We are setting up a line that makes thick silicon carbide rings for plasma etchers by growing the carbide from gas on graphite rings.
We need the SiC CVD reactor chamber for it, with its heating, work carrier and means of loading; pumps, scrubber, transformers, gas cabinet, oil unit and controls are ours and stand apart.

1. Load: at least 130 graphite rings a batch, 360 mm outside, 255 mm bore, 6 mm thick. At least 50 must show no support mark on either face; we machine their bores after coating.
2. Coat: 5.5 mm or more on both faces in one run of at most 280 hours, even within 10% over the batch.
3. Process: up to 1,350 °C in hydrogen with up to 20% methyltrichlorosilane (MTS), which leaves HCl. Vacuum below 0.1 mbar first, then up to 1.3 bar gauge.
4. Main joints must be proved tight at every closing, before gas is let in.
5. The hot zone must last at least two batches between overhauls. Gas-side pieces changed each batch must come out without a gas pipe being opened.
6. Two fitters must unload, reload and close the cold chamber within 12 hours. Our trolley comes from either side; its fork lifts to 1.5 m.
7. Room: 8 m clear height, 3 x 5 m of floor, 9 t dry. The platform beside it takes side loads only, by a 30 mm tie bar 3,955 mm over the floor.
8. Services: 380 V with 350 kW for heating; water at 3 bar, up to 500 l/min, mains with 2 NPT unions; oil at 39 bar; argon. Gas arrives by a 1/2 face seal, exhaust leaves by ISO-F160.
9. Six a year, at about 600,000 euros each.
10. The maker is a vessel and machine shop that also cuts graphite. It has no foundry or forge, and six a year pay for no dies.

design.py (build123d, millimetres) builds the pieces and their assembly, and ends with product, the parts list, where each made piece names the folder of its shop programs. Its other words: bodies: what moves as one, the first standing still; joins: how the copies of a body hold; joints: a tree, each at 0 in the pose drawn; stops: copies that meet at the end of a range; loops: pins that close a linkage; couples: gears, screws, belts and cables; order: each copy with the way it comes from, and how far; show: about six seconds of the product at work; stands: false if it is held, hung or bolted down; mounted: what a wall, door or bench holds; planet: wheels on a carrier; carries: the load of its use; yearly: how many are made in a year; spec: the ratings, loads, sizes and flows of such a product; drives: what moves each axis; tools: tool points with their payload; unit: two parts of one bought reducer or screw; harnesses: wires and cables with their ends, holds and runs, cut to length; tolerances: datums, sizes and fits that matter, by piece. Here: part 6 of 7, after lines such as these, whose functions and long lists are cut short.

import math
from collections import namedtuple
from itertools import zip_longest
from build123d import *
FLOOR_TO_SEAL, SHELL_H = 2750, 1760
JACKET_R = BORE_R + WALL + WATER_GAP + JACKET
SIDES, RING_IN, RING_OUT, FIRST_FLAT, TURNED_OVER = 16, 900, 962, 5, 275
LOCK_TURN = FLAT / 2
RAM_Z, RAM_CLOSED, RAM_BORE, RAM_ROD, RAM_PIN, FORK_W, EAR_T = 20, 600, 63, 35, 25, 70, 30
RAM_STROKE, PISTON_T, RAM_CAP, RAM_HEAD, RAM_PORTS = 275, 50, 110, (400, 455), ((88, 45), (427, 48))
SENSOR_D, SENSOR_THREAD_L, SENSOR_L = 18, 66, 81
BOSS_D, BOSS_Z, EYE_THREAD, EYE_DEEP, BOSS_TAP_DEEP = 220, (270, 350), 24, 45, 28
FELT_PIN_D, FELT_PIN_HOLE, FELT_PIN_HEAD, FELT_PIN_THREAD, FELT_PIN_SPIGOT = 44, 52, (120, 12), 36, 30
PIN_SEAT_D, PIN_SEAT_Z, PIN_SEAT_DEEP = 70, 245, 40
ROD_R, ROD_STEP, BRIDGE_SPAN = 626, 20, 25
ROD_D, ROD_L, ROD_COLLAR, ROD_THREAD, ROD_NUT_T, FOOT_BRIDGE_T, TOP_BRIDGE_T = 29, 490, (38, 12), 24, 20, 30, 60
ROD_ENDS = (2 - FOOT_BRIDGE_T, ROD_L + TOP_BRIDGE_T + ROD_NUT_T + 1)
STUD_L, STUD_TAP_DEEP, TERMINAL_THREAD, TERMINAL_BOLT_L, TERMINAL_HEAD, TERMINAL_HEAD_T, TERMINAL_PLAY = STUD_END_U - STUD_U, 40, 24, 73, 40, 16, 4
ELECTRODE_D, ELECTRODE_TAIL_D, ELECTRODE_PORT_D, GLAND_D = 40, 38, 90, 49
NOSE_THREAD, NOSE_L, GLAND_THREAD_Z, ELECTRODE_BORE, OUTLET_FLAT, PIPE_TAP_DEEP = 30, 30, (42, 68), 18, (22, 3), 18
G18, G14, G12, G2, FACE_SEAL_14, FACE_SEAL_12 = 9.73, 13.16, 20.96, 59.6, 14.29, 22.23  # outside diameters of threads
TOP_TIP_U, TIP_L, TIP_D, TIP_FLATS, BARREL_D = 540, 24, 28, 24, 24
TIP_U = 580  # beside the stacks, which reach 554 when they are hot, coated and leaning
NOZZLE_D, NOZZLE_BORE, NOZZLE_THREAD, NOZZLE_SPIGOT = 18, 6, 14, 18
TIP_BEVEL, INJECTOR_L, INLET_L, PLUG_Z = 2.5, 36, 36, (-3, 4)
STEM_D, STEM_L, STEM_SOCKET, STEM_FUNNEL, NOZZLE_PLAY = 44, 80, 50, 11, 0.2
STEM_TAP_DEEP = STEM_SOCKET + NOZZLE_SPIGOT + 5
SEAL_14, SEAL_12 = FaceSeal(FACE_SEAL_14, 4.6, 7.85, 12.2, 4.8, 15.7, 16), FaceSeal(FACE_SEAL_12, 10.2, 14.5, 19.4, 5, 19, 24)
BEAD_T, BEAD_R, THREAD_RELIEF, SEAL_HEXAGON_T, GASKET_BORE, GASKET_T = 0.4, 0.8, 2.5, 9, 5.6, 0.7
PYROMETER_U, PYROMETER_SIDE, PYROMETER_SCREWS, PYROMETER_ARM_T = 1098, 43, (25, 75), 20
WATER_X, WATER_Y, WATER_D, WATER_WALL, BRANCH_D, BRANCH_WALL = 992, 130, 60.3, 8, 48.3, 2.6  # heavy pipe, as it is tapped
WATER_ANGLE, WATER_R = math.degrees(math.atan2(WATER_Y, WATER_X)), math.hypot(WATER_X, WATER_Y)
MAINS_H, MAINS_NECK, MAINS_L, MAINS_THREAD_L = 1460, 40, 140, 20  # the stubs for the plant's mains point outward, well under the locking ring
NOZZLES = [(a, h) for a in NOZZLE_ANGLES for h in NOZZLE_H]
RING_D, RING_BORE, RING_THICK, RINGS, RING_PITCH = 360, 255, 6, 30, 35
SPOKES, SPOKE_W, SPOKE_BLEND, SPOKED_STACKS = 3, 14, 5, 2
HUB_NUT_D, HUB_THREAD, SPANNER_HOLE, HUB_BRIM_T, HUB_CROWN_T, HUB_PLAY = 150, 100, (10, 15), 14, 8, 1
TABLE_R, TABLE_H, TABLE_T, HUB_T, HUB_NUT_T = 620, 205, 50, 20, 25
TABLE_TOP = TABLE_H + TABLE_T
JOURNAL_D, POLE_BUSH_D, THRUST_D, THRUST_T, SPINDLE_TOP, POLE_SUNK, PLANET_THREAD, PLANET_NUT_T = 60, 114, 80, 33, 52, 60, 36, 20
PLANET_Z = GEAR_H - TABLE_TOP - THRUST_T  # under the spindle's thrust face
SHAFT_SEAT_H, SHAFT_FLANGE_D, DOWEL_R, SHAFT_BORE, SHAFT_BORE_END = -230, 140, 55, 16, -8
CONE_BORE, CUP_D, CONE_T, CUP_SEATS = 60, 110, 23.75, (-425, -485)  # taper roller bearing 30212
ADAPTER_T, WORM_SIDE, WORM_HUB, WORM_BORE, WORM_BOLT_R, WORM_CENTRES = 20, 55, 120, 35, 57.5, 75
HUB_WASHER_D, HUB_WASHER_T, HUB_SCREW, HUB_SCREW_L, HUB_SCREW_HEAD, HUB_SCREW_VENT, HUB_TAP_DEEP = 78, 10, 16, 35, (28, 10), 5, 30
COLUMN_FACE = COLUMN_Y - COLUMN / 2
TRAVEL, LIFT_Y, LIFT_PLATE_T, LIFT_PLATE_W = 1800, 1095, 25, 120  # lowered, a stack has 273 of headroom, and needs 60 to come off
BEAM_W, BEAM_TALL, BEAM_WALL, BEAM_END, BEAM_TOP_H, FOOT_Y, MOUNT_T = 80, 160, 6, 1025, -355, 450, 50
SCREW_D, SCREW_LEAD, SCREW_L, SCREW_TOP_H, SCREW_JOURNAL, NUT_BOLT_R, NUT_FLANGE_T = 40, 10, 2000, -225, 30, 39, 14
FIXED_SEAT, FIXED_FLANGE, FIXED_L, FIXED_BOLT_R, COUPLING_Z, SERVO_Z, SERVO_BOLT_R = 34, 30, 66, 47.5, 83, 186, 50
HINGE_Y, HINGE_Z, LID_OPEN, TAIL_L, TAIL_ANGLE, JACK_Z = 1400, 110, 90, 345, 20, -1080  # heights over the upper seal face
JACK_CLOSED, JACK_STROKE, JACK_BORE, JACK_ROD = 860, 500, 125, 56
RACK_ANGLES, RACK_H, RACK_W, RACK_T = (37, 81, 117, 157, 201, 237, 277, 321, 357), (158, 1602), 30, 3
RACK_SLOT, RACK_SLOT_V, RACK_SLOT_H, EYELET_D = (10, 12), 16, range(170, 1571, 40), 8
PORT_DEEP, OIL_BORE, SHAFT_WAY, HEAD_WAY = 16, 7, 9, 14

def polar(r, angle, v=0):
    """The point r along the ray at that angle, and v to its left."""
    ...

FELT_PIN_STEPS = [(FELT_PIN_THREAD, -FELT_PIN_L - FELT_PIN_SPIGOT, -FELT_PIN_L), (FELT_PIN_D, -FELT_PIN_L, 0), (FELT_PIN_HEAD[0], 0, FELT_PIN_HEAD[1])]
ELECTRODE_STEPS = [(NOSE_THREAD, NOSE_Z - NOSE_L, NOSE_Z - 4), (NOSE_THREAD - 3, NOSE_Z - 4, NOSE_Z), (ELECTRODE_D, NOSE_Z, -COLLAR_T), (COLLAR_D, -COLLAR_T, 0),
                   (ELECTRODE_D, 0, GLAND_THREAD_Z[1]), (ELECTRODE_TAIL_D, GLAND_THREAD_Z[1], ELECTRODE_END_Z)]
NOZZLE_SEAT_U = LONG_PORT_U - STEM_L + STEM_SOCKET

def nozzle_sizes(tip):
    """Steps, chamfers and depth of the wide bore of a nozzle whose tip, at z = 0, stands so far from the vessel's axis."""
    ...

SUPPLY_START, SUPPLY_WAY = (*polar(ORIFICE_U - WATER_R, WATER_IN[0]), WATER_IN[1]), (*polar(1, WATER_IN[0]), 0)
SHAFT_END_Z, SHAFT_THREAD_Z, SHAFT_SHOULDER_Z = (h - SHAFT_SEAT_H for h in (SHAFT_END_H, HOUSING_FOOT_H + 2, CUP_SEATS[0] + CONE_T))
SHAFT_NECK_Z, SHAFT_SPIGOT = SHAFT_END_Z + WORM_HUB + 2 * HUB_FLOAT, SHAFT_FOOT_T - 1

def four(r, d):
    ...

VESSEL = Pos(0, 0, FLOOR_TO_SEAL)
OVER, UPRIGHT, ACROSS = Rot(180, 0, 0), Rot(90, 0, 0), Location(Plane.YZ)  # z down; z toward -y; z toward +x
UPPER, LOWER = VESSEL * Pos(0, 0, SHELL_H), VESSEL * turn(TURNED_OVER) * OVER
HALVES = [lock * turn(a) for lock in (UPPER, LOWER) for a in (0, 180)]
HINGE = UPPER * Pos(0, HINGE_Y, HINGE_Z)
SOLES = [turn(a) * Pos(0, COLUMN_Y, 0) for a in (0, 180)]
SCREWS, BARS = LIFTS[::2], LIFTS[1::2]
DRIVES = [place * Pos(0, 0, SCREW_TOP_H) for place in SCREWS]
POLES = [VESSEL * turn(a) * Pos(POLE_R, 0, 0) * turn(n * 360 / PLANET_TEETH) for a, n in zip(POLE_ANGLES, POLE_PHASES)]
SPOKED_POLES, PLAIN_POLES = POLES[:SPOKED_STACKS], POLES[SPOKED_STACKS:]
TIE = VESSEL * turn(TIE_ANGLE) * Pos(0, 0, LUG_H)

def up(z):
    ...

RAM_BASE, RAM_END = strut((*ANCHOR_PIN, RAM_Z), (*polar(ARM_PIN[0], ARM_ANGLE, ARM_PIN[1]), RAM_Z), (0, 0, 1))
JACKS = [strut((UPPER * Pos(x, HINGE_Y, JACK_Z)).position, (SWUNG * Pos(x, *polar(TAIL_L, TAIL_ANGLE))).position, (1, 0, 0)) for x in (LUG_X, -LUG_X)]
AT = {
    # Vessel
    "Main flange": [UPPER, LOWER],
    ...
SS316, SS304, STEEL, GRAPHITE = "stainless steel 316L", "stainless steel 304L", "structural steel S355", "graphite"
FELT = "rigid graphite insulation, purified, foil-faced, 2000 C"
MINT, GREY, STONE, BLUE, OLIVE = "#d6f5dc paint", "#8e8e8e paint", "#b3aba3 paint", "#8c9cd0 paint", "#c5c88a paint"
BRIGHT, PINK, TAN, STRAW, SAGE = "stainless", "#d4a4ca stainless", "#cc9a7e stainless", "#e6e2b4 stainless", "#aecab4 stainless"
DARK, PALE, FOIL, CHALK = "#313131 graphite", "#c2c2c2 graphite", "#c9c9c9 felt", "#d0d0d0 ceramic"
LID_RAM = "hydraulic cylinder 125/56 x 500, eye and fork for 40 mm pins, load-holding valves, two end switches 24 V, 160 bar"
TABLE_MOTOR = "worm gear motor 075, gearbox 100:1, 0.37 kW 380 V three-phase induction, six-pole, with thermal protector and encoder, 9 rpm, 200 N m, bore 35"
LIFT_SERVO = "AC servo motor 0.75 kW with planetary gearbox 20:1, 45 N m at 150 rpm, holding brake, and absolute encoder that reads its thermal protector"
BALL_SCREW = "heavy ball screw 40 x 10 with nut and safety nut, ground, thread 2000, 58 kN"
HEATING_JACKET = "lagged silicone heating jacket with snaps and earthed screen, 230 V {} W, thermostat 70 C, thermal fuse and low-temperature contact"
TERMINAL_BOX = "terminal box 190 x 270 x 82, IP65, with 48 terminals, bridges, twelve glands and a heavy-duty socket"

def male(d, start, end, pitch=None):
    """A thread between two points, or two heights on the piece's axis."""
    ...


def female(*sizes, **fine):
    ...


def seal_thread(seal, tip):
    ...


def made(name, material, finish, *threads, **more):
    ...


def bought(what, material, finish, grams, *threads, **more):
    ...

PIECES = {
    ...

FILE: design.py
    "Lock sensor": bought("inductive sensor M18 with lock nut, flush, 8 mm on all metals, PNP 24 V, plug M12", "brass", "nickel", 80, male(SENSOR_D, -SENSOR_THREAD_L, 0, pitch=1)),
    # Lid and bottom head
    "Head flange": made("Head flange", SS316, PINK),
    "Wedge": made("Wedge", "stainless steel 420", "ground steel"),
    "Wedge screw": {"bought": "ISO4762 M8x20", "finish": "blackened steel"},
    "Inner dish": made("Inner dish", SS316, BRIGHT),
    "Outer dish": made("Outer dish", SS304, BRIGHT),
    "Water nipple": made("Water nipple", SS304, BRIGHT),
    "Lid boss": made("Lid boss", SS316, BRIGHT, female(FELT_PIN_THREAD, PIN_SEAT_Z - BOSS_Z[1], PIN_SEAT_Z - BOSS_Z[1] + PIN_SEAT_DEEP - 5)),
    "Drive boss": made("Drive boss", SS316, BRIGHT),
    "Pedestal dowel": {"bought": "ISO2338 12x35", "material": SS316},
    "Roof felt": bought(f"{FELT}, stepped disc 1548 x 135, hole 52", GRAPHITE, FOIL, 42200),
    "Felt pin": made("Felt pin", GRAPHITE, DARK, male(*FELT_PIN_STEPS[0])),
    "Floor felt": bought(f"{FELT}, stepped disc 1548 x 135, hole 202", GRAPHITE, FOIL, 41600),
    "Head foot": made("Head foot", SS304, BRIGHT),
    "Lid arm": made("Lid arm", SS304, BRIGHT),
    # Hot zone
    "Cage": made("Cage", "stainless steel 310", BRIGHT),
    "Side felt": bought(f"{FELT}, wound cylinder 1548 x 1434 x 1690 with sleeved holes", GRAPHITE, FOIL, 86500),
    "Foot bridge": made("Foot bridge", GRAPHITE, DARK, *[female(ROD_THREAD, (*polar(ROD_R, a), 0), (*polar(ROD_R, a), FOOT_BRIDGE_T)) for a in (-ROD_STEP / 2, ROD_STEP / 2)]),
    "Heater rod": made("Heater rod", GRAPHITE, DARK, male(ROD_THREAD, ROD_ENDS[0], 0), male(ROD_THREAD, ROD_L + TOP_BRIDGE_T - 5, ROD_ENDS[1])),
    "Top bridge": made("Top bridge", GRAPHITE, DARK),
    "Terminal bridge": made("Terminal bridge", GRAPHITE, DARK),
    "Heater nut": made("Heater nut", GRAPHITE, DARK, female(ROD_THREAD, 0, ROD_NUT_T)),
    "Heater support": made("Heater support", "ceramic BN", CHALK),
    "Terminal bolt": made("Terminal bolt", GRAPHITE, DARK, male(TERMINAL_THREAD, -TERMINAL_BOLT_L, STUD_TAP_DEEP - TERMINAL_BOLT_L)),
    "Terminal cap": made("Terminal cap", GRAPHITE, DARK),
    "Terminal shim": made("Terminal shim", GRAPHITE, PALE),
    "Electrode stud": made("Electrode stud", GRAPHITE, PALE, female(TERMINAL_THREAD, 0, STUD_TAP_DEEP - 5), female(NOSE_THREAD, STUD_L - STUD_TAP_DEEP + 5, STUD_L)),
    "Electrode": made("Electrode", "copper OFHC", "copper", male(NOSE_THREAD, *ELECTRODE_STEPS[0][1:]), male(ELECTRODE_D, *GLAND_THREAD_Z)),
    "Electrode bush": made("Electrode bush", "PTFE", "white plastic"),
    "Electrode seal": {"bought": "ORING 40x6", "material": "rubber FKM", "finish": "black rubber"},
    "Electrode nut": bought("slotted lock nut M40 x 1.5, 58 x 14, brass", "brass", "brass", 150, female(ELECTRODE_D, 0, 14)),
    "Cable clamp": made("Cable clamp", "copper ETP", "copper"),
    "Clamp screw": {"bought": "ISO4762 M12x55", "finish": "blackened steel"},
    "Terminal hood": made("Terminal hood", "ABS", "yellow plastic"),
    "Right hood half": made("Right hood half", "ABS", "yellow plastic"),
    "Left hood half": made("Left hood half", "ABS", "yellow plastic"),
    "Hood screw": {"bought": "ISO4762 M6x16", "finish": "blackened steel"},
    "Dip tube": bought("cooling cascade G1/2, tube 10 x 315, swivel elbow with hose tail 13", "brass", "#3a3a3a brass", 150, male(G12, -12, 0)),
    "Sight tube": made("Sight tube", GRAPHITE, DARK),
    "Exhaust liner": made("Exhaust liner", GRAPHITE, DARK),
    "Exhaust felt": bought(f"{FELT}, tube 150 x 120 x 211", GRAPHITE, FOIL, 260),
    # Gas
    "Injector": made("Injector", SS316, BRIGHT, female(NOZZLE_THREAD, STEM_SOCKET - STEM_L, STEM_TAP_DEEP - STEM_L - 3), seal_thread(SEAL_14, INJECTOR_L)),
    "Injector seal": {"bought": "ORING 55x5", "material": "rubber FKM", "finish": "black rubber"},
    "Nozzle": made("Nozzle", GRAPHITE, "#7fb5a0 graphite", male(*nozzle_sizes(TIP_U)[0][-1])),
    "Top nozzle": made("Top nozzle", GRAPHITE, "#7fb5a0 graphite", male(*nozzle_sizes(TOP_TIP_U)[0][-1])),
    "KF clamp": bought("KF clamp KF50, hinged, wing nut", "aluminium", "#e2b2a0 aluminium", 98),  # two halves that open on a hinge; drawn shut as one solid
    "Trim valve": bought("bellows metering valve, face seal 1/4 female with retained nickel gasket 11.9 x 5.6 x 0.7, corrugated leg to weld end 9.53", SS316, "#404040 stainless", 240, female(FACE_SEAL_14, GASKET_T - 12.7, -2)),
    "Gas riser": made("Gas riser", SS316, BRIGHT),
    "Gas union": bought("face seal union 3/4 with weld ends 19.05 and nickel gasket", SS316, BRIGHT, 290),
    "Riser plug": made("Riser plug", SS316, BRIGHT),
    "Gas main": made("Gas main", SS316, BRIGHT),
    "Pipe stay": made("Pipe stay", SS304, BRIGHT),
    "Riser stay": made("Riser stay", SS304, BRIGHT),
    "Stay screw": {"bought": "ISO4762 M6x35", "material": SS316},
    "Drain valve": bought("bellows shut-off valve, weld end 9.53, face seal 1/4 with cap", SS316, BRIGHT, 230),
    "Main heating jacket": bought(HEATING_JACKET.format(200) + ", for 4.8 m of tube 25.4, six sockets M12 power", "silicone foam", "dark grey rubber", 2600),
    "Riser heating jacket": bought(HEATING_JACKET.format(100) + ", for tube 19.05 and six valves, lead with plug M12 power", "silicone foam", "dark grey rubber", 1200),
    "Main plug": made("Main plug", SS316, BRIGHT),
    "Gas inlet": made("Gas inlet", SS316, BRIGHT, seal_thread(SEAL_12, INLET_L)),
    # Instruments
    "Centring ring": bought("centring ring KF50 in 304 with FKM O-ring 55 x 5", "rubber FKM", "black rubber", 25),  # only the O-ring is rubber, on a stiff steel carrier; one solid
    "Viewport": bought("viewport KF50 on a neck, quartz window 40, 2 bar", SS316, BRIGHT, 1800),
    "Viewport window": bought("viewport KF50 on a neck, quartz window 40, 2 bar", "glass", "clear", 33),
    "Pyrometer": bought("ratio pyrometer 700 to 1800 C, 24 V 3 W, 4-20 mA", "aluminium", "#c8c8c8 paint", 900, *[female(6, (PYROMETER_SIDE, 0, s), (PYROMETER_SIDE - 14, 0, s)) for s in PYROMETER_SCREWS]),
    "Pyrometer screw": {"bought": "ISO4762 M6x30", "finish": "blackened steel"},
    "Pressure gauge": bought("two-cell capacitance gauge KF50, 10 and 3000 mbar, reads from 0.001 mbar, 24 V 2 W", SS316, "#9db4d0 paint", 800),
    "Purge adapter": bought("adapter KF50 to face seal 1/2 male", SS316, BRIGHT, 220),
    "Thermocouple": bought("thermocouple type C, alumina sheath 10 x 220, on KF50, head transmitter 24 V 4-20 mA, plug M12, over-temperature cut-out", SS316, BRIGHT, 350),
    "Relief valve": bought("relief valve G2 to KF50, vacuum tight, set to 1.47 bar", SS316, "#cfc6be stainless", 4500, male(G2, -22, 0), female(40, 87, 95)),
    "Relief bonnet": bought("relief valve G2 to KF50, vacuum tight, set to 1.47 bar", "aluminium", "#d8321e paint", 400, male(40, 85, 95)),
    "Relief seal": {"bought": "ORING 66x4", "material": "rubber FKM", "finish": "black rubber"},
    "Pressure switch": bought("pressure switch G1/4 with FKM profile seal, 0.02 bar, 24 V, lock interlock", SS316, "black plastic", 120, male(G14, -12, 0)),
    # Water, oil and electrics
    "Water branch": made("Water branch", SS304, BRIGHT),
    "Supply riser": made("Supply riser", SS304, BRIGHT),
    "Return riser": made("Return riser", SS304, BRIGHT),
    "Mains stub": made("Mains stub", SS304, BRIGHT, male(WATER_D, MAINS_L - MAINS_THREAD_L, MAINS_L)),
    "Water cap": made("Water cap", SS304, BRIGHT),
    "Flow switch": bought("thermal flow switch R1/4, 3 to 300 cm/s, PNP 24 V, plug M12", SS316, BRIGHT, 140, male(G14, -10, 0)),
    "Flow monitor": bought("flow monitor manifold, three ways G1/4 into R1/2, each switching at 6 l/min, PNP 24 V, plug M12", "brass", "brass", 1100, male(G12, -10, 0)),
    "Bleed valve": bought("bleed and drain valve R1/4 with spout, 10 bar", SS316, BRIGHT, 60, male(G14, -8, 0)),
    "Jacket safety valve": bought("water safety valve R1/2 with lifting knob, set to 4.5 bar", SS316, BRIGHT, 220, male(G12, -8, 0)),
    "Head safety valve": bought("water safety valve R1/4 with lifting knob, set to 4.5 bar", SS316, BRIGHT, 70, male(G14, -8, 0)),
    "Riser rail": made("Riser rail", SS304, "#505050 stainless"),
    "Hose tail": bought("hose tail G1/4 x 13", "brass", "#3a3a3a brass", 25, male(G14, -6, 0)),
    "Vent plug": bought("screw plug G1/4 with collar and FKM seal", "brass", "#3a3a3a brass", 16, male(G14, -6, 0)),
    "Cable rack": made("Cable rack", SS304, BRIGHT),
    "Oil manifold": made("Oil manifold", SS304, BRIGHT),
    "Water crossbar": made("Water crossbar", SS304, BRIGHT),
    "Lift crossbar": made("Lift crossbar", SS304, BRIGHT),
    "Water manifold": made("Water manifold", SS304, BRIGHT),
    "Cable saddle": made("Cable saddle", STEEL, OLIVE),
    "Hose hanger": made("Hose hanger", STEEL, OLIVE),
    "Earth bar": bought("weld-on earthing bar with three studs M10, toothed washers and nuts", SS304, BRIGHT, 460),
    "Earth stud": bought("weld-on earthing boss with stud M10, toothed washer and nut", SS304, BRIGHT, 80),
    "Socket box": bought("socket box 200 x 150 x 80, IP65, wired, screened, with M17 and M12 sockets, four glands and a modular heavy-duty socket", "aluminium", STONE, 1900),
    "Terminal box": bought(TERMINAL_BOX, "steel", STONE, 3100),
    "Terminal box lid": bought(TERMINAL_BOX, "steel", STONE, 800),
    "Box screw": {"bought": "ISO4762 M6x16", "finish": "blackened steel"},
    "Stop box": bought("emergency stop station 68 x 68, 2 NC", "ABS", "yellow plastic", 120),
    "Stop button": bought("emergency stop station 68 x 68, 2 NC", "PA6", "red plastic", 20),
    "Stop screw": {"bought": "ISO4762 M4x12", "finish": "blackened steel"},
    "Area scanner": bought("safety laser scanner on its mounting plate, 275 degrees, 3 m, 24 V 4 W, plug M12", "aluminium", "yellow paint", 900),
    "Scanner screw": {"bought": "ISO4762 M6x16", "finish": "blackened steel"},
    # Work carrier
    "Sun pedestal": made("Sun pedestal", GRAPHITE, DARK),
    "Sun gear": made("Sun gear", GRAPHITE, DARK),
    "Gear curb": made("Gear curb", GRAPHITE, DARK),
    "Table shaft": made("Table shaft", GRAPHITE, DARK, male(HUB_THREAD, TABLE_T + HUB_T - 8, TABLE_T + HUB_T + HUB_NUT_T)),
    "Table": made("Table", GRAPHITE, PALE),
    "Table cover": made("Table cover", GRAPHITE, PALE),
    "Hub cap": made("Hub cap", GRAPHITE, DARK),
    "Hub plate": made("Hub plate", GRAPHITE, DARK),
    "Hub nut": made("Hub nut", GRAPHITE, DARK, female(HUB_THREAD, 0, HUB_NUT_T)),
    "Pole bush": made("Pole bush", GRAPHITE, DARK),
    "Pole spindle": made("Pole spindle", GRAPHITE, DARK, male(PLANET_THREAD, PLANET_Z - PLANET_NUT_T, PLANET_Z)),
    "Planet gear": made("Planet gear", GRAPHITE, DARK),
    "Planet nut": made("Planet nut", GRAPHITE, DARK, female(PLANET_THREAD, 0, PLANET_NUT_T)),
    "Pole": made("Pole", GRAPHITE, DARK),
    "Stack foot": made("Stack foot", GRAPHITE, DARK),
    "Spoked substrate": made("Spoked substrate", GRAPHITE, "#8678a4 graphite"),
    "Spacer": made("Spacer", GRAPHITE, DARK),
    "Spider": made("Spider", GRAPHITE, DARK),
    "Substrate": made("Substrate", GRAPHITE, "#b5cbc8 graphite"),
    # Table drive
    "Drive shaft": made("Drive shaft", SS316, BRIGHT, female(HUB_SCREW, SHAFT_SPIGOT - HUB_TAP_DEEP + 3, SHAFT_SPIGOT), female(G12, SHAFT_END_Z, SHAFT_END_Z + PIPE_TAP_DEEP), male(CONE_BORE, SHAFT_THREAD_Z, CUP_SEATS[1] - CONE_T + 2 - SHAFT_SEAT_H)),
    "Hub washer": made("Hub washer", SS316, BRIGHT),
    "Hub screw": made("Hub screw", SS316, TAN, male(HUB_SCREW, -HUB_SCREW_L, -5)),
    "Drive dowel": {"bought": "ISO2338 12x35", "material": SS316},
    "Rotary seal": bought("magnetic-fluid shaft seal cartridge 70 x 120 x 55, with sealed purge groove", SS316, BRIGHT, 2800),  # its sleeve turns with the shaft, and it has O-rings of its own; one solid
    "Cartridge seal": {"bought": "ORING 90x4", "material": "rubber FKM", "finish": "black rubber"},
    "Bearing housing": made("Bearing housing", SS304, BRIGHT),
    "Purge valve": bought("check valve R1/4 with hose tail 8, vacuum tight, opens at 1.7 bar", SS316, BRIGHT, 60, male(G14, -11, 0)),
    "Bearing cup": bought("greased taper roller bearing, bore 60, outside 110, 23.75 wide, 99 kN", "bearing steel", "ground steel", 330),
    "Bearing cone": bought("greased taper roller bearing, bore 60, outside 110, 23.75 wide, 99 kN", "bearing steel", "ground steel", 570),
    "Shaft nut": bought("precision lock nut M60 x 2, 80 x 16", "steel", "blackened steel", 260, female(CONE_BORE, 0, 16)),
    "Housing bolt": {"bought": "ISO4017 M12x40"},
    "Gearbox adapter": made("Gearbox adapter", STEEL, GREY),
    "Gearbox screw": {"bought": "ISO4762 M8x20", "finish": "blackened steel"},
    "Table motor": bought(TABLE_MOTOR, "aluminium", "blue paint", 17500, *[female(8, (x, y, side * WORM_SIDE), (x, y, side * (WORM_SIDE - 14))) for x, y, d in four(WORM_BOLT_R, 8) for side in (-1, 1)]),
    "Table motor output": bought(TABLE_MOTOR, "steel", "steel", 1400),
    "Shaft key": bought("parallel key DIN 6885 A 10 x 8 x 80", "steel C45", "steel", 49),
    "Union housing": bought("rotary water union G1/2 with O-ring, two ways, flanged, with siphon tube", "brass", "brass", 3100),
    "Union rotor": bought("rotary water union G1/2 with O-ring, two ways, flanged, with siphon tube", SS304, BRIGHT, 680, male(G12, 0, 12)),
    # Frame
    "Sole plate": made("Sole plate", STEEL, GREY),
    "Rear column": made("Rear column", STEEL, GREY),
    "Front column": made("Front column", STEEL, GREY),
    "Column cap": made("Column cap", STEEL, GREY),
    "Rung": made("Rung", STEEL, GREY),
    "Middle rung": made("Middle rung", STEEL, GREY),
    "Strut": made("Strut", STEEL, GREY),
    "Bracket beam": made("Bracket beam", STEEL, GREY),
    "Bracket seat": made("Bracket seat", STEEL, GREY),
    "Lug bolt": {"bought": "ISO4017 M20x40"},
    # Lift
    "Bar plate": made("Bar plate", STEEL, GREY),
    "Bar bracket": made("Bar bracket", STEEL, GREY),
    "Bearing bracket": made("Bearing bracket", STEEL, GREY),
    "Bracket screw": {"bought": "ISO4762 M12x30", "finish": "blackened steel"},
    "Thrust plate": made("Thrust plate", STEEL, GREY),
    "Thrust gusset": made("Thrust gusset", STEEL, GREY),
    "Servo plate": made("Servo plate", STEEL, GREY),
    "Guide bar": bought("linear shaft 40 h6 x 2200, hardened, hard chromed", "hardened shaft steel", "chrome", 21700),
    "Bar screw": {"bought": "ISO4026 M10x30"},
    "Lift bumper": bought("elastomer spring 80 x 41 x 30", "rubber PU", "black rubber", 140),
    "Guide plate": made("Guide plate", STEEL, OLIVE),
    "Guide housing": made("Guide housing", STEEL, OLIVE),
    "Ball bush": bought("linear ball bush 40 x 60 x 80, sealed, 2160 N", "bearing steel", "ground steel", 585),
    "Nut plate": made("Nut plate", STEEL, OLIVE),
    "Nut rocker": made("Nut rocker", "alloy steel 42CrMo4", "zinc steel"),
    "Ball screw": bought(BALL_SCREW, "bearing steel", "bright steel", 18900, male(SCREW_JOURNAL, FIXED_L - 3, 80, pitch=1.5)),
    "Ball nut": bought(BALL_SCREW, "bearing steel", "grey steel", 1770),
    "Nut screw": bought("shoulder screw 8 x 40, M6, ISO 7379, 12.9", "alloy steel 12.9", "blackened steel", 23, male(6, -11, 0)),
    "Fixed support": bought("heavy flanged screw support 30, pair of 60 degree angular contact bearings, 43 kN", "steel C45", "blackened steel", 1470),
    "Fixed support inner": bought("heavy flanged screw support 30, pair of 60 degree angular contact bearings, 43 kN", "bearing steel", "ground steel", 253),
    "Support screw": {"bought": "ISO4762 M10x50", "finish": "blackened steel"},
    "Screw nut": bought("precision lock nut M30 x 1.5, 45 x 12", "steel", "blackened steel", 80, female(SCREW_JOURNAL, 0, 12, pitch=1.5)),
    "Tail bearing": {"bought": "BEARING 6206"},
    "Coupling": bought("jaw coupling 28 with keyed hubs, bores 22, 160 N m", "steel", "steel", 1720),  # two hubs and an elastic spider; one solid
    "Coupling guard": made("Coupling guard", STEEL, "yellow paint"),
    "Lift servo": bought(LIFT_SERVO, "aluminium and steel", "black paint", 6700),
    "Lift servo shaft": bought(LIFT_SERVO, "steel", "steel", 290),
    "Servo screw": {"bought": "ISO4762 M6x20", "finish": "blackened steel"},
    "Carriage beam": made("Carriage beam", STEEL, OLIVE),
    "Carriage tie": made("Carriage tie", STEEL, OLIVE),
    "Carriage pad": made("Carriage pad", STEEL, OLIVE),
    "Carriage screw": {"bought": "ISO4762 M16x45", "finish": "blackened steel"},
    "Hose boom": made("Hose boom", STEEL, OLIVE),
    "Head mount": bought("rubber buffer B 75 x 50, M12, 70 Shore A", "rubber NR", "black rubber", 420, male(12, MOUNT_T, MOUNT_T + 20), female(12, 0, 16)),
    "Mount screw": {"bought": "ISO4762 M12x20", "finish": "blackened steel"},
    # Lid hinge
    "Hinge fork": made("Hinge fork", STEEL, GREY),
    "Hinge bush": made("Hinge bush", "bronze CuSn12", "bronze"),
    "Hinge pin": made("Hinge pin", "alloy steel 42CrMo4", "zinc steel"),
    "Hinge circlip": bought("external circlip DIN 471 40 x 1.75", "spring steel", "blackened steel", 6, flexible=True),
    "Lid cylinder barrel": bought(LID_RAM, "steel", "#b4cbc8 paint", 36000),
    "Lid cylinder rod": bought(LID_RAM, "steel", "chrome", 20000),
}
PLACE = {f"{name}-{k}": place for name, places in AT.items() for k, place in enumerate(places, 1)}
X, Y, Z, BACK_X, BACK_Y, BACK_Z = (1, 0, 0), (0, 1, 0), (0, 0, 1), (-1, 0, 0), (0, -1, 0), (0, 0, -1)


def copies(names, share=1, of=1):
    """All copies of the pieces named, or one of so many equal shares of each."""
    return [f"{name}-{k + 1}" for name in names.split(", ") for k in range(len(AT[name]) * (share - 1) // of, len(AT[name]) * share // of)]


def stack(k):
    """What is threaded on a pole, from the bottom up."""
    names, share = ("Spoked substrate, Spacer", (k, SPOKED_STACKS)) if k <= SPOKED_STACKS else ("Spider, Substrate", (k - SPOKED_STACKS, len(PLAIN_POLES)))
    return sorted(copies(names, *share), key=lambda copy: PLACE[copy].position.Z)


def origin(place):
    return [round(v, 4) for v in place.position]


def heading(place, way):
    return [round(v, 6) + 0 for v in (place * Pos(way)).position - place.position]


def joined(how, names, to):
    """Each copy with the one that it belongs to: the shorter list is shared out evenly."""
    pairs = [(copies(a) if a in AT else [a], copies(b) if b in AT else [b]) for a in names.split(", ") for b in to.split(", ")]
    return [[a[k * len(a) // n], b[k * len(b) // n], how] for a, b in pairs for n in [max(len(a), len(b))] for k in range(n)]


def put(names, way, travel, *share):
    """A step for each copy of these pieces; way is where it comes from, in its own coordinates."""
    return [{"put": [copy], "from": heading(PLACE[copy], way), "travel": travel} for copy in copies(names, *share)]


def put_unit(names, way, travel, *share):
    """The parts of a bought unit go in together."""
    steps = put(names.split(", ")[0], way, travel, *share)
    return [{**step, "put": [f"{name}-{copy.rpartition('-')[2]}" for copy in step["put"] for name in names.split(", ")]} for step in steps]


def bring(names, *path):
    """One step; its moves lead from the place outward, in the product's coordinates."""
    return [{"put": names, "path": [list(move) for move in path]}]


def group(name, steps, *path):
    return [{"group": name, "steps": steps}, *bring([f"@{name}"], *path)]


def hinge(name, on, moves, place, **more):
    return {"name": name, "type": "hinge", "on": on, "moves": moves, "at": origin(place), "axis": heading(place, Z), **more}


def cylinder(name, base, end, closed, stroke):
    """The barrel swings on its pin, and the rod slides in it."""
    out = (end.position - base.position).length - closed
    slide = {"name": f"{name} stroke", "type": "slide", "on": name, "moves": f"{name} rod", "at": origin(base), "axis": heading(base, X), "range": [-out, stroke - out]}
    return [hinge(f"{name} swing", "frame", name, base), slide]


BOTH, FOUR, FIVE = (1, 2), (1, 2, 3, 4), (1, 2, 3, 4, 5)
LOCKS = {1: "upper", 2: "lower"}
COVERS = {1: "Ring cover, Cover screw", 2: "Lower ring cover, Lower cover screw"}
RING = "Ring half, Claw, Slide shoe, Guide roller, Roller pin, Fishplate, Fishplate screw, Arm base, Arm rib, Arm bar, Arm screw"
HEAD = "Head flange, Wedge, Wedge screw, Inner dish, Outer dish, Water nipple"
BODIES = {
    "frame": copies("Sole plate"),
    **{f"{lock} ring": copies(RING, k, 2) + copies(COVERS[k]) for k, lock in LOCKS.items()},  # its guide rollers turn on their pins
    **{f"lock cylinder {k}": copies("Lock cylinder cap, Lock cylinder barrel, Oil throttle, Oil elbow", k, 4) + copies("Lock pin, Lock circlip", 2 * k - 1, 8) for k in FOUR},
    **{f"lock cylinder {k} rod": copies("Lock cylinder rod", k, 4) + copies("Lock pin, Lock circlip", 2 * k, 8) for k in FOUR},
    "lid": copies(HEAD, 1, 2) + copies("Lid boss, Roof felt, Felt pin, Lid arm, Hinge bush") + ["Earth stud-2", "Head safety valve-1", "Head safety valve-3"],
    **{f"lid cylinder {k}": copies("Lid cylinder barrel", k, 2) for k in BOTH},
    **{f"lid cylinder {k} rod": copies("Lid cylinder rod", k, 2) + copies("Hinge pin, Hinge circlip", 2 * k + 2, 6) for k in BOTH},
    # The head floats on four rubber mounts, which give about 4 and let it find its seal face; one body with its carriage
    "bottom head": copies(HEAD, 2, 2) + ["Head safety valve-2"]
    + copies("Drive boss, Pedestal dowel, Floor felt, Head foot, Sun pedestal, Sun gear, Gear curb, Rotary seal, Cartridge seal, Bearing housing, Purge valve, Bearing cup, Housing bolt")
    + copies("Gearbox adapter, Gearbox screw, Table motor, Union housing, Guide plate, Guide housing, Ball bush, Nut plate, Nut rocker, Ball nut, Nut screw")
    + copies("Carriage beam, Carriage tie, Carriage pad, Carriage screw, Hose boom, Water manifold, Cable saddle, Hose hanger, Head mount, Mount screw"),
    **{f"lift screw {k}": copies("Ball screw, Fixed support inner, Screw nut, Coupling, Lift servo shaft", k, 2) for k in BOTH},
    "table": copies("Table, Table cover, Table shaft, Hub cap, Hub plate, Hub nut, Pole bush, Drive shaft, Hub washer, Hub screw, Drive dowel, Bearing cone, Shaft nut, Table motor output, Shaft key, Union rotor"),
    **{f"stack {k}": copies("Pole spindle, Planet gear, Planet nut, Pole, Stack foot", k, 5) + stack(k) for k in FIVE},
}

JOINS = [
    *joined("weld", "Main flange, Long port, Short port, Electrode port, Support socket, Relief pipe, Exhaust port", "Inner wall, Jacket"),  # dressed flush inside
    *joined("weld", "Water baffle", "Inner wall"),
    *joined("weld", "Ledge", "Main flange-2"),
    *joined("weld", "Relief pot, Switch boss", "Relief pipe"),
    *joined("weld", "Exhaust flange", "Exhaust port, Exhaust sleeve"),
    *joined("weld", "Lifting lug, Lug pad, Tie stand, Anchor belt, Shelf rib, Pyrometer arm, Exhaust sleeve, Supply riser, Water branch, Pipe stay, Riser stay", "Jacket"),
    *joined("weld", "Cable rack, Oil manifold-1, Oil manifold-2", "Jacket"),
    *[[lug, f"Lug pad-{k}", "weld"] for lug, k in zip(copies("Right lug, Left lug"), (1, 3, 2, 4))],
    *joined("weld", "Tie cheek", "Tie back"),
    *joined("weld", "Shelf rib", "Anchor belt"),
    *[[*copies("Anchor belt", k, 2), "weld"] for k in BOTH],  # bevelled, and welded through
    *joined("snap", "Inner seal, Outer seal", "Main flange"),  # pushed past the narrow mouth of a dovetail groove
    *joined("press", "Roller pin, Slide shoe", "Ring half"),
    *joined("weld", "Arm base, Arm bar", "Arm rib"),
    *joined("weld", "Anchor foot, Anchor ear", "Anchor post"),
    *joined("weld", "Inner dish, Outer dish", "Head flange"),
    *joined("weld", "Water nipple", "Outer dish"),
    *joined("weld", "Lid boss", "Inner dish-1, Outer dish-1"),
    *joined("weld", "Drive boss", "Inner dish-2, Outer dish-2"),
    *joined("weld", "Lid arm", "Outer dish-1"),
    *joined("weld", "Head foot", "Outer dish-2"),
    *joined("press", "Hinge bush", "Lid arm"),
    *joined("rests", "Cage, Side felt", "Ledge"),
    *joined("rests", "Floor felt", "Head flange-2"),
    *joined("rests", "Gear curb", "Floor felt"),
    *joined("rests", "Sun pedestal", "Drive boss"),
    *joined("press", "Pedestal dowel", "Drive boss"),
    *joined("glue", "Sight tube", "Side felt"),  # carbon cement
    *joined("glue", "Terminal cap", "Terminal bridge"),  # carbon cement
    *joined("rests", "Heater support", "Support socket"),
    *joined("rests", "Exhaust felt", "Exhaust port"),
    *joined("rests", "Exhaust liner", "Exhaust felt"),
    *joined("clamp", "Cable clamp", "Electrode"),
    *[[clamp, flange, "clamp"] for flanges in ("Long port, Short port", "Injector, Viewport, Pressure gauge, Purge adapter, Thermocouple") for clamp, flange in zip(copies("KF clamp"), copies(flanges))],
    *joined("weld", "Trim valve, Riser plug, Gas union", "Gas riser"),
    *joined("weld", "Gas union, Main plug, Gas inlet, Pipe stay, Drain valve", "Gas main"),
    *joined("clamp", "Main heating jacket", "Gas main"),  # drawn tight by its snaps
    *joined("clamp", "Riser heating jacket", "Gas riser"),
    *joined("weld", "Water branch, Water cap-1, Water cap-3, Mains stub-2, Riser rail", "Return riser"),
    *joined("weld", "Water cap-2, Mains stub-1, Riser rail", "Supply riser"),
    *joined("rests", "Sun gear", "Sun pedestal"),
    *joined("rests", "Pole bush, Table cover", "Table"),
    *joined("rests", "Hub cap", "Table cover"),
    *joined("glue", "Pole", "Stack foot"),  # carbon cement
    *joined("rests", "Stack foot", "Pole spindle"),
    *[[hub, below, "rests"] for k in FIVE for hubs in [stack(k)[::1 if k <= SPOKED_STACKS else 2]] for hub, below in zip(hubs, [f"Stack foot-{k}", *hubs])],
    *joined("rests", "Substrate", "Spider"),
    *joined("press", "Drive dowel", "Drive shaft"),
    *joined("press", "Bearing cup", "Bearing housing"),
    *[[copy, post, "weld"] for k, post in enumerate(copies("Rear column, Front column"), 1) for copy in copies("Column cap, Bracket beam", k, 4) + copies("Sole plate, Rung, Middle rung", (k + 1) // 2, 2)],
    *[[copy, post, "weld"] for k, post in enumerate(copies("Rear column, Front column"), 1) for copy in copies("Thrust plate, Thrust gusset, Servo plate" if k % 2 else "Bar plate", (k + 1) // 2, 2)],
    *joined("weld", "Bracket seat", "Bracket beam"),
    *joined("weld", "Strut", "Rung, Sole plate"),
    *joined("weld", "Thrust gusset", "Thrust plate"),
    *joined("weld", "Hinge fork, Water crossbar", "Rear column"),
    *joined("weld", "Lift crossbar", "Front column"),
    *joined("weld", "Guide housing", "Guide plate"),
    *joined("glue", "Ball bush", "Guide housing"),  # retaining compound
    *joined("press", "Tail bearing", "Bearing bracket"),
    *joined("rests", "Lift bumper, Guide bar", "Bar bracket"),
    *joined("snap", "Lock circlip", "Lock pin"),
    *joined("snap", "Hinge circlip", "Hinge pin"),
    *joined("press", "Coupling", "Ball screw, Lift servo shaft"),  # a transition fit, H7 on k6: the keys carry the torque
    *joined("weld", "Carriage tie, Hose boom", "Carriage beam-1, Carriage beam-2"),
    *[[pad, f"Carriage beam-{k}", "weld"] for pad, k in zip(copies("Carriage pad"), (1, 2, 2, 1))],
    ["Oil manifold-3", "Rung-1", "weld"],
    ["Water manifold-1", "Hose boom-1", "weld"],
    ["Cable saddle-1", "Carriage tie-1", "weld"],
    ["Hose hanger-1", "Carriage tie-2", "weld"],
    ["Hose hanger-2", "Carriage beam-1", "weld"],
    ["Earth bar-1", "Rear column-2", "weld"],
    ["Earth stud-1", "Left lug-1", "weld"],
    ["Earth stud-2", "Lid arm-2", "weld"],
]

JOINTS = [
    hinge("upper lock", "frame", "upper ring", UPPER, range=[0, LOCK_TURN]),
    hinge("lower lock", "frame", "lower ring", LOWER, range=[0, LOCK_TURN]),
    hinge("lid", "frame", "lid", HINGE * ACROSS, range=[0, LID_OPEN]),
    {"name": "lift", "type": "slide", "on": "frame", "moves": "bottom head", "at": origin(BARS[0]), "axis": Z, "range": [-TRAVEL, 0]},
    hinge("table", "bottom head", "table", VESSEL),
    *[hinge(f"pole {k}", "table", f"stack {k}", pole * up(TABLE_TOP)) for k, pole in zip(FIVE, POLES)],
    *[hinge(f"lift screw {k}", "frame", f"lift screw {k}", drive) for k, drive in zip(BOTH, DRIVES)],
    *[joint for k, half in zip(FOUR, HALVES) for joint in cylinder(f"lock cylinder {k}", half * RAM_BASE, half * RAM_END, RAM_CLOSED, RAM_STROKE)],
    *[joint for k, jack in zip(BOTH, JACKS) for joint in cylinder(f"lid cylinder {k}", *jack, JACK_CLOSED, JACK_STROKE)],
]


# ---------------------------------------------------------------- Order of assembly
def frame_steps(k):
    steps = put("Sole plate", Z, 50, k, 2) + put(("Rear column", "Front column")[k - 1], Z, 50) + put("Column cap", Z, 30, k, 2)
    steps += put("Rung, Middle rung", X, 200, k, 2) + put(("Water crossbar", "Lift crossbar")[k - 1], X, 200) + bring(copies("Strut", k, 2), heading(SOLES[k - 1], (0, 200, 0)))
    steps += put("Bracket beam, Bracket seat", Z, 50, k, 2) + put("Thrust plate, Servo plate, Bar plate", BACK_Y, 400, k, 2)
    rear = put("Hinge fork", X, 150) + put("Earth bar", Z, 100) + put("Oil manifold", Z, 200, 3, 3)
    return steps + put("Thrust gusset", BACK_X, 400, k, 2) + (rear if k == 1 else [])


def lug_steps(k):
    return [step for bolt in copies("Lug bolt", k, 2) for step in bring([bolt], (0, 0, 60), heading(PLACE[bolt], (0, 150, 0)), (math.copysign(1500, origin(PLACE[bolt])[0]), 0, 0))]


def shell_steps():
    steps = put("Main flange", BACK_Z, 50, 2, 2) + put("Ledge, Inner wall", Z, 100) + put("Water baffle, Jacket", Z, SHELL_H) + put("Main flange", Z, 100, 1, 2)
    steps += put("Lug pad", X, 200) + put("Cable rack", BACK_Z, 200) + put("Oil manifold", Z, 200)[:2] + put("Pipe stay", X, 200) + put("Gas main", Z, SHELL_H)
    steps += put("Exhaust port, Exhaust sleeve, Electrode port, Support socket, Relief pipe, Water branch", Z, 300) + put("Long port, Short port, Exhaust flange", BACK_Z, 300)
    steps += put("Relief pot, Lifting lug, Pyrometer arm, Riser stay", X, 300) + put("Switch boss", Z, 40) + put("Anchor belt, Shelf rib", X, 1000)
    steps += put("Tie stand, Right lug, Left lug", BACK_Z, 300) + put("Earth stud", Y, 300, 1, 2)
    return steps + put("Supply riser", SUPPLY_WAY, 300) + put("Riser rail", Y, 100) + put("Return riser", (*polar(1, WATER_ANGLE), 0), 300) + put("Water cap, Mains stub", Z, 100)


def lock_steps(k):
    half = put("Ring half", Z, 50, k, 4) + put("Claw", BACK_X, 120, k, 4) + put("Slide shoe", BACK_Z, 60, k, 4) + put("Guide roller", BACK_X, 120, k, 4) + put("Roller pin", BACK_Z, 120, k, 4)
    return group(f"ring half {k}", half, heading(PLACE[f"Ring half-{k}"], (0, 2 * RING_OUT, 0)))


def lock_drive_steps(k):
    arm = put("Arm base", Z, 20, k, 4) + put("Arm rib, Arm bar", X, 100, k, 4)
    anchor = put("Anchor foot, Anchor post, Anchor ear", Z, 30, k, 4)
    steps = group(f"lock arm {k}", arm, heading(PLACE[f"Arm base-{k}"], (0, 0, 300))) + put("Arm screw", Z, 60, k, 4)
    steps += group(f"anchor {k}", anchor, heading(PLACE[f"Anchor belt-{k}"], (300, 0, 0))) + put("Anchor screw", Z, 60, k, 4)
    steps += put_unit("Lock cylinder barrel, Lock cylinder cap, Lock cylinder rod", BACK_Y, 200, k, 4) + put("Lock pin, Oil throttle, Oil elbow", Z, 150, k, 4)
    return steps + put("Lock circlip", Z, 30, k, 4)


def vessel_steps():
    steps = shell_steps() + [step for k in FOUR for step in lock_steps(k)]
    steps += put(", ".join([*COVERS.values(), "Fishplate, Fishplate screw"]), Z, 60) + [step for k in FOUR for step in lock_drive_steps(k)]
    return steps + put("Lock sensor", BACK_Z, 60) + put("Inner seal, Outer seal", Z, 150)


def hot_zone_steps():
    steps = put("Cage, Side felt", Z, SHELL_H + 150) + put("Exhaust felt, Exhaust liner", Z, 320)
    bushes = put("Electrode bush", Z, 250)
    steps += bushes[::2] + put("Electrode", BACK_Z, 450) + put("Electrode seal", Z, 250) + bushes[1::2] + put("Electrode nut, Cable clamp", Z, 250)
    steps += put("Clamp screw", Z, 70) + put("Dip tube", Z, 350) + put("Hose tail, Vent plug", Z, 30) + put("Electrode stud", BACK_Z, 150)
    for k in BOTH:
        steps += group(f"heater {k}", put("Foot bridge, Heater rod, Top bridge, Terminal bridge, Heater nut", Z, 100, k, 2), (0, 0, SHELL_H))
        steps += put("Heater support", BACK_Z, 320, k, 2) + put("Terminal shim", Y, 100, k, 2) + put("Terminal bolt", Z, 120, k, 2) + put("Terminal cap, Sight tube", BACK_Z, 200, k, 2)
    return steps


def service_steps():
    """A gas riser is welded to its valves on a jig and goes on as a whole; here they are put one by one"""
    steps = [step for k in range(1, len(NOZZLES) + 1) for step in group(f"injector {k}", put("Injector, Injector seal", BACK_Z, 100, k, len(NOZZLES)), heading(PLACE[f"Injector-{k}"], (0, 0, 150)))]
    steps += put("Nozzle, Top nozzle", BACK_Z, NOZZLE_SEAT_U - TOP_TIP_U + 30)
    steps += put("Centring ring", Z, 30) + put_unit("Viewport, Viewport window", Z, 150) + put("Pressure gauge, Purge adapter, Thermocouple", Z, 250)
    steps += [{"put": copies("KF clamp"), "in_place": "opened"}] + put("Trim valve, Gas union", Z, 100) + put("Gas riser", X, 200) + put("Riser plug, Main plug, Gas inlet, Drain valve", Z, 20)
    steps += put("Stay screw", Z, 50) + [{"put": copies(name), "in_place": "opened"} for name in ("Main heating jacket", "Riser heating jacket")]
    steps += put("Pyrometer", Z, 200) + put("Pyrometer screw, Pressure switch", Z, 40) + put("Flow switch", Z, 30, 1, 3) + put("Flow monitor, Jacket safety valve", Z, 30)
    for k, sole in zip(BOTH, SOLES):
        steps += bring([f"Flow switch-{k + 1}"], heading(PLACE[f"Flow switch-{k + 1}"], (0, 0, 30)), (0, 0, 100), heading(sole, (0, 1500, 0)))
        steps += bring([f"Socket box-{k}"], (0, 0, 30), heading(sole, (0, -800, 0)), (2500, 0, 0))
    steps += put("Bleed valve", Z, 200) + put("Relief seal", Z, 40) + put_unit("Relief valve, Relief bonnet", Z, 40)
    steps += put("Terminal box", Z, 150) + put_unit("Stop box, Stop button", Z, 100) + put("Box screw, Stop screw", Z, 100)
    bracket = put("Tie back", Z, 20) + put("Tie cheek", X, 200)
    return steps + group("tie bracket", bracket, heading(TIE, (300, 0, 0))) + put("Tie screw", Z, 200)


def lift_steps(k):
    aside = lambda x: heading(DRIVES[k - 1], (x, 0, 0))
    steps = bring(copies("Fixed support, Fixed support inner", k, 2), (0, 0, 40), aside(1000))
    screw = put_unit("Ball screw, Ball nut", Z, 50, k, 2) + put("Nut rocker, Nut plate", Z, 300, k, 2) + put("Nut screw", Z, 60, k, 2)
    steps += group(f"lift screw {k}", screw, (0, 0, -200), aside(1000)) + bring(copies("Screw nut", k, 2), (0, 0, 60), aside(1000))
    steps += put("Support screw", Z, 60, k, 2) + put("Coupling, Coupling guard", Z, 130, k, 2) + put_unit("Lift servo, Lift servo shaft", Z, 60, k, 2) + put("Servo screw", Z, 30, k, 2)
    steps += group(f"tail bearing {k}", put("Bearing bracket, Tail bearing", Z, 30, k, 2), (0, 0, -30), aside(1000))
    guide = put("Guide plate, Guide housing, Ball bush", Z, 120, k, 2) + put("Guide bar", BACK_Z, 400, k, 2) + put("Lift bumper, Bar bracket", BACK_Z, 80, k, 2)
    return steps + group(f"guide {k}", guide, (0, 0, -30), aside(-1000)) + put("Bracket screw, Bar screw", Z, 50, k, 2)


def head_steps(k, boss, way):
    steps = put("Head flange, Inner dish", Z, 100, k, 2) + put(boss, way, 100) + put("Outer dish", Z, 300, k, 2)
    return steps + put("Head safety valve", Z, 100, k, 3) + put("Water nipple, Wedge, Wedge screw", Z, 300, k, 2)


def carrier_steps():
    steps = put("Table, Pole bush, Pole spindle", Z, 160) + put("Planet gear", BACK_Z, 80) + put("Planet nut", Z, 30)
    steps = group("table", steps, (0, 0, 200)) + put("Hub plate, Hub nut, Table cover, Hub cap, Stack foot, Pole", Z, 120)
    for n, layer in enumerate(zip_longest(*map(stack, FIVE))):
        steps += bring([copy for copy in layer if copy], (0, 0, (RINGS + 1 - n // 2) * RING_PITCH))
    return steps


def bottom_head_steps():
    steps = head_steps(2, "Drive boss", BACK_Z) + put("Head foot", BACK_Z, 100) + put("Drive shaft", Z, 700) + put("Drive dowel, Pedestal dowel", Z, 80)
    steps += put("Cartridge seal, Rotary seal", BACK_Z, 350) + put_unit("Bearing cup, Bearing cone", BACK_Z, 300, 1, 2) + put("Bearing housing", BACK_Z, 350)
    steps += put("Housing bolt", Z, 50)[:6] + put_unit("Bearing cup, Bearing cone", Z, 200, 2, 2) + put("Shaft nut", Z, 200) + put("Shaft key, Purge valve", Z, 120)
    motor = put_unit("Table motor, Table motor output", Z, 20) + put("Gearbox adapter", Z, 30) + put("Gearbox screw", Z, 50)[:4]
    steps += group("table drive", motor, (0, 0, -200)) + put("Housing bolt", Z, 50)[6:]
    steps += put_unit("Union housing, Union rotor", BACK_Z, 700) + put("Gearbox screw", Z, 50)[4:]
    carriage = put("Carriage beam, Carriage tie", Y, 150) + put("Carriage pad, Hose boom", Z, 50) + put("Water manifold, Cable saddle", Y, 150) + put("Hose hanger", BACK_Y, 50)
    steps += put("Head mount", BACK_Z, 500) + group("carriage", carriage, (0, 0, -500)) + put("Mount screw", Z, 500)
    return steps + put("Sun pedestal, Floor felt, Gear curb, Sun gear, Table shaft, Hub washer, Hub screw", Z, 550) + carrier_steps()


def lid_steps():
    return head_steps(1, "Lid boss", Z) + put("Lid arm", Y, 300) + put("Hinge bush, Roof felt", Z, 50) + put("Felt pin", Z, 420) + put("Earth stud", Z, 50, 2, 2) + put("Head safety valve", Z, 100, 3, 3)

ORDER = [
    *frame_steps(1),
    *group("vessel", vessel_steps(), (0, -1500, 0)),
    *lug_steps(1),
    *group("front frame", frame_steps(2), (0, -600, 0)),
    *lug_steps(2),
    *hot_zone_steps(),
    *service_steps(),
    *lift_steps(1),
    *lift_steps(2),
    *group("bottom head", bottom_head_steps(), (0, 0, -TRAVEL - 40), (2500, 0, 0)),
    *put("Carriage screw", Z, 60),
    *put("Area scanner", BACK_Y, 100),
    *put("Scanner screw", Z, 100),
    *group("lid", lid_steps(), (0, 0, 600)),
    *put("Hinge pin", Z, 100, 1, 3),
    *put_unit("Lid cylinder barrel, Lid cylinder rod", BACK_Y, 200),
    *put("Hinge pin", Z, 100, 2, 3),
    *put("Hinge pin", Z, 100, 3, 3),
    *put("Hinge circlip", Z, 30),
    *put("Terminal box lid", Z, 150),
    *put("Terminal hood", Z, 240),
    *put("Right hood half", X, 90),
    *put("Left hood half", BACK_X, 90),
    *put("Hood screw", Z, 60),
]


# ---------------------------------------------------------------- Hoses and cables
# Supplies and loads. Switchgear, drives, transformers, pumps and the oil unit stand apart; their lines end at these connectors.
#   Heat: for each zone 380 V 230 A, thyristors and an isolating transformer with taps to 55 V, whose secondary is not earthed; 50 V 1,730 A by three cooled cables to the cable clamps.
#   Protection: breakers, semiconductor fuses, the heaters' earth-fault monitor and the fuses of the 24 V lines are in the plant's switchgear.
#   Lift: two servo drives geared in step, 230 V 4.4 A each, brakes 24 V 0.5 A; a motor and an encoder cable from each frame's socket box.
#   Table: inverter, 380 V 1.3 A, which the motor's thermal protector trips; motor and encoder cables hang in loops from the rear socket box.
#   Control: 24 V 2 A to the terminal box, and from it to the four lock sensors, the lid's end switches, both pyrometers, gauge, thermocouple and pressure switch.
#   Cooling: each of the six water circuits has its flow sensor; those of jacket and electrodes go to the terminal box, those of lid and bottom head to the socket boxes.
#   Trips: the stop button, by the front socket box, and the plant's gate cut drives, oil, heat and MTS; the thermocouple and each flow sensor cut the heat; a heating jacket under 55 C cuts the MTS.
#   Guard: two scanners, 24 V 0.2 A from the socket boxes, watch the floor under the bottom head, and stop lift and table.
#   Earth: the plant's conductor to the lowest stud of the earth bar, and straps from there to vessel and lid; the bottom head by its motor's cable.
#   Oil: 39 bar from three valves to the three manifolds, each of which serves a pair of cylinders.
#   Water: 3 bar, and a safety valve on each water space. 350 l/min by the 2 NPT stubs on the risers, for the jacket and three pairs of electrodes, one of them in series with
#   the exhaust sleeve; by the crossbars, 40 l/min for the lid, and 20 l/min for the drive shaft and then the bottom head.
#   Gas: 300 standard l/min of hydrogen with 9 to 20% of MTS, by a heated line to the gas inlet; at 1.47 bar its dew point is 44 C at most. 120 l/min of argon to the purge
#   adapter, for the holes and the two joints of the felt; without air the gas cabinet's feed valves spring shut and its purge opens.
#   Trace heating: 230 V 3 A, behind a 30 mA residual-current breaker, to the main's heating jacket, and from its sockets to those of the five risers; they hold 70 C.
#   Exhaust: by the ISO-F160 flange to the plant's throttle, pump and scrubber; a second line leads from the relief valve's KF50 flange to the scrubber.
#   Argon: 4 bar, 40 l/min to the lift's crossbar, for the shaft seal, the gears and the poles' bearings. Vacuum: a G1/8 in each main flange, for the room between its rings.
# The hoses' crimped ends and ear clamps are not drawn
SMALL_HOSE, LARGE_HOSE = {"kind": "non-conducting EPDM water hose 20x13 with ear clamps", "d": 20}, {"kind": "EPDM water hose 28x19 with ear clamps", "d": 28}
OIL_HOSE, GAS_HOSE = {"kind": "black hydraulic hose DN6 1SC, 225 bar", "d": 13}, {"kind": "black argon hose 16x8 with ear clamps", "d": 16}
SIGNAL_CABLE, ENCODER_CABLE = {"kind": "4x0.34 screened cable", "d": 5.7}, {"kind": "8x0.25 green screened twisted-pair chain cable", "d": 6.5}
SERVO_CABLE, MOTOR_CABLE = {"kind": "6x1 orange screened servo cable", "d": 9}, {"kind": "6x1 orange screened chain cable", "d": 9}
SCANNER_CABLE = {"kind": "8x0.25 yellow screened cable", "d": 6.5}
JACKET_CABLE = {"kind": "5x0.75 silicone cable", "d": 8.5}
PLUG_L = {"M12": 40, "M17": 52, "ring": 11, "ferrule": 5}
WATER_LANES, LEFT_LANE, RIGHT_LANE = (750, 710, 670), 510, 470  # heights on the racks: hoses, and the looms to each side of the terminal box
WAYS = (("supply", 1), ("return", -1))
ON_CARRIAGE, ERECTED = "Mount screw-4", "Hinge circlip-6"  # the steps after which lines are laid
Station = namedtuple("Station", "name place words")  # an end or a hold; the line runs along its place's z axis


def toward(at, way):
    return Location(Plane(at, z_dir=way))


def near(angle, r, h):
    """A point beside the vessel."""
    return *polar(r, angle), FLOOR_TO_SEAL + h


def end(name, on, place, by, angled=False, **more):
    """The place is in the copy's own coordinates. An angled plug's cable leaves toward -y."""
    place = PLACE[more.get("drawn", on)] * place
    words = {"on": on, "by": by, "at": origin(place), "out": heading(place, Z), "row": heading(place, X), **more}
    if angled:
        return Station(name, place * Pos(0, -7.5, 24) * UPRIGHT, {**words, "exit": heading(place, BACK_Y)})
    return Station(name, place * up(PLUG_L.get(by.split()[0], 0)), words)


def fitting(name, on, place, bore, **more):
    return end(name, on, place * Pos(max(0, bore - OIL_BORE) / 2, 0, 0), "fitting", **more)


def screwed_in(name, on, way):
    at, along, thread, bore, deep = way
    return fitting(name, on, toward(at, along) * up(PORT_DEEP) * OVER, bore)


def tie(on, at, along):
    place = PLACE[on] * toward(at, along)
    return Station(f"{on} at {at[0]:.0f}, {at[1]:.0f}", place, {"tie": on, "at": origin(place), "along": heading(place, Z)})


def rack(angle):
    return f"Cable rack-{RACK_ANGLES.index(angle) + 1}"


def across(angle, h, d):
    """A bundle of that diameter is tied where it crosses a rack."""
    return tie(rack(angle), (-RACK_SLOT_V, h, -d / 2 - 0.3), X)


def along_rack(angle, d, *heights):
    return [tie(rack(angle), (-RACK_SLOT_V - 8, h, -d / 2 - 0.3), Y) for h in heights]


def behind(angle, *heights, d=SIGNAL_CABLE["d"]):
    """A cable runs along a rack's edge, behind all that crosses it."""
    return [tie(rack(angle), ((RACK_T - d) / 2 - RACK_W - 0.3, h, d / 2 + 1), Y) for h in heights]


def breakout(angle, h):
    place = toward(near(angle, JACKET_R + RACK_W + 5, h), (*polar(0, angle, 1), 0))
    return Station(f"breakout at {angle}", place, {"at": origin(place), "along": heading(place, Z)})


def stretch(start, points, stop):
    """The free length between two stations, and the points along which it is led."""
    points = [start.place.position, *map(Vector, points), stop.place.position]
    ways = []
    for station, chord, outward in ((start, points[1] - points[0], 1), (stop, points[-1] - points[-2], -1)):
        way = Vector(heading(station.place, Z))
        ways.append(way * (outward if "out" in station.words else math.copysign(1, way.dot(chord))))
    curve = Edge.make_spline(points, ways, scale=False)
    count = math.ceil(curve.length / 120)
    return [math.ceil(curve.length), *[[round(v, 1) for v in curve @ (k / count)] for k in range(1, count)]]


def harness(name, runs, cover=None, after=ERECTED, **more):
    """Each run is a list of stations, with points between them; the cover is that of the first."""
    stations, laid = {}, []
    for last, *items in runs:
        stations[last.name], points = last.words, []
        laid.append([last.name])
        for item in items:
            if isinstance(item, Station):
                laid[-1] += [*stretch(last, points, item), item.name]
                stations[item.name], last, points = item.words, item, []
            else:
                points.append(item)
    if cover:
        laid[0] = {"via": laid[0], "cover": cover}
    ends = {key: words for key, words in stations.items() if "out" in words}
    return {"name": name, "after": after, "ends": ends, "holds": {key: words for key, words in stations.items() if key not in ends}, "runs": laid, **more}


def line(name, kind, *run, after=ERECTED, **more):
    """A single hose or cable."""
    return harness(name, [run], after=after, cables=[{**kind, "from": run[0].name, "to": run[-1].name, **more}])


def hanging(moving, fixed, z):
    """The points of a loop that takes up the lift's travel; z: where its bow begins."""
    a, b = (Vector(station.place.position.X, station.place.position.Y, z) for station in (moving, fixed))
    b.Y = math.copysign(COLUMN_FACE - 40, b.Y)
    bow = [(a + b) / 2 + (a - b) / 2 * c - Vector(0, 0, s * (a - b).length / 2) for c, s in (polar(1, angle) for angle in range(0, 181, 45))]
    return [a + (0, 0, 600), a + (0, 0, 300), *bow]
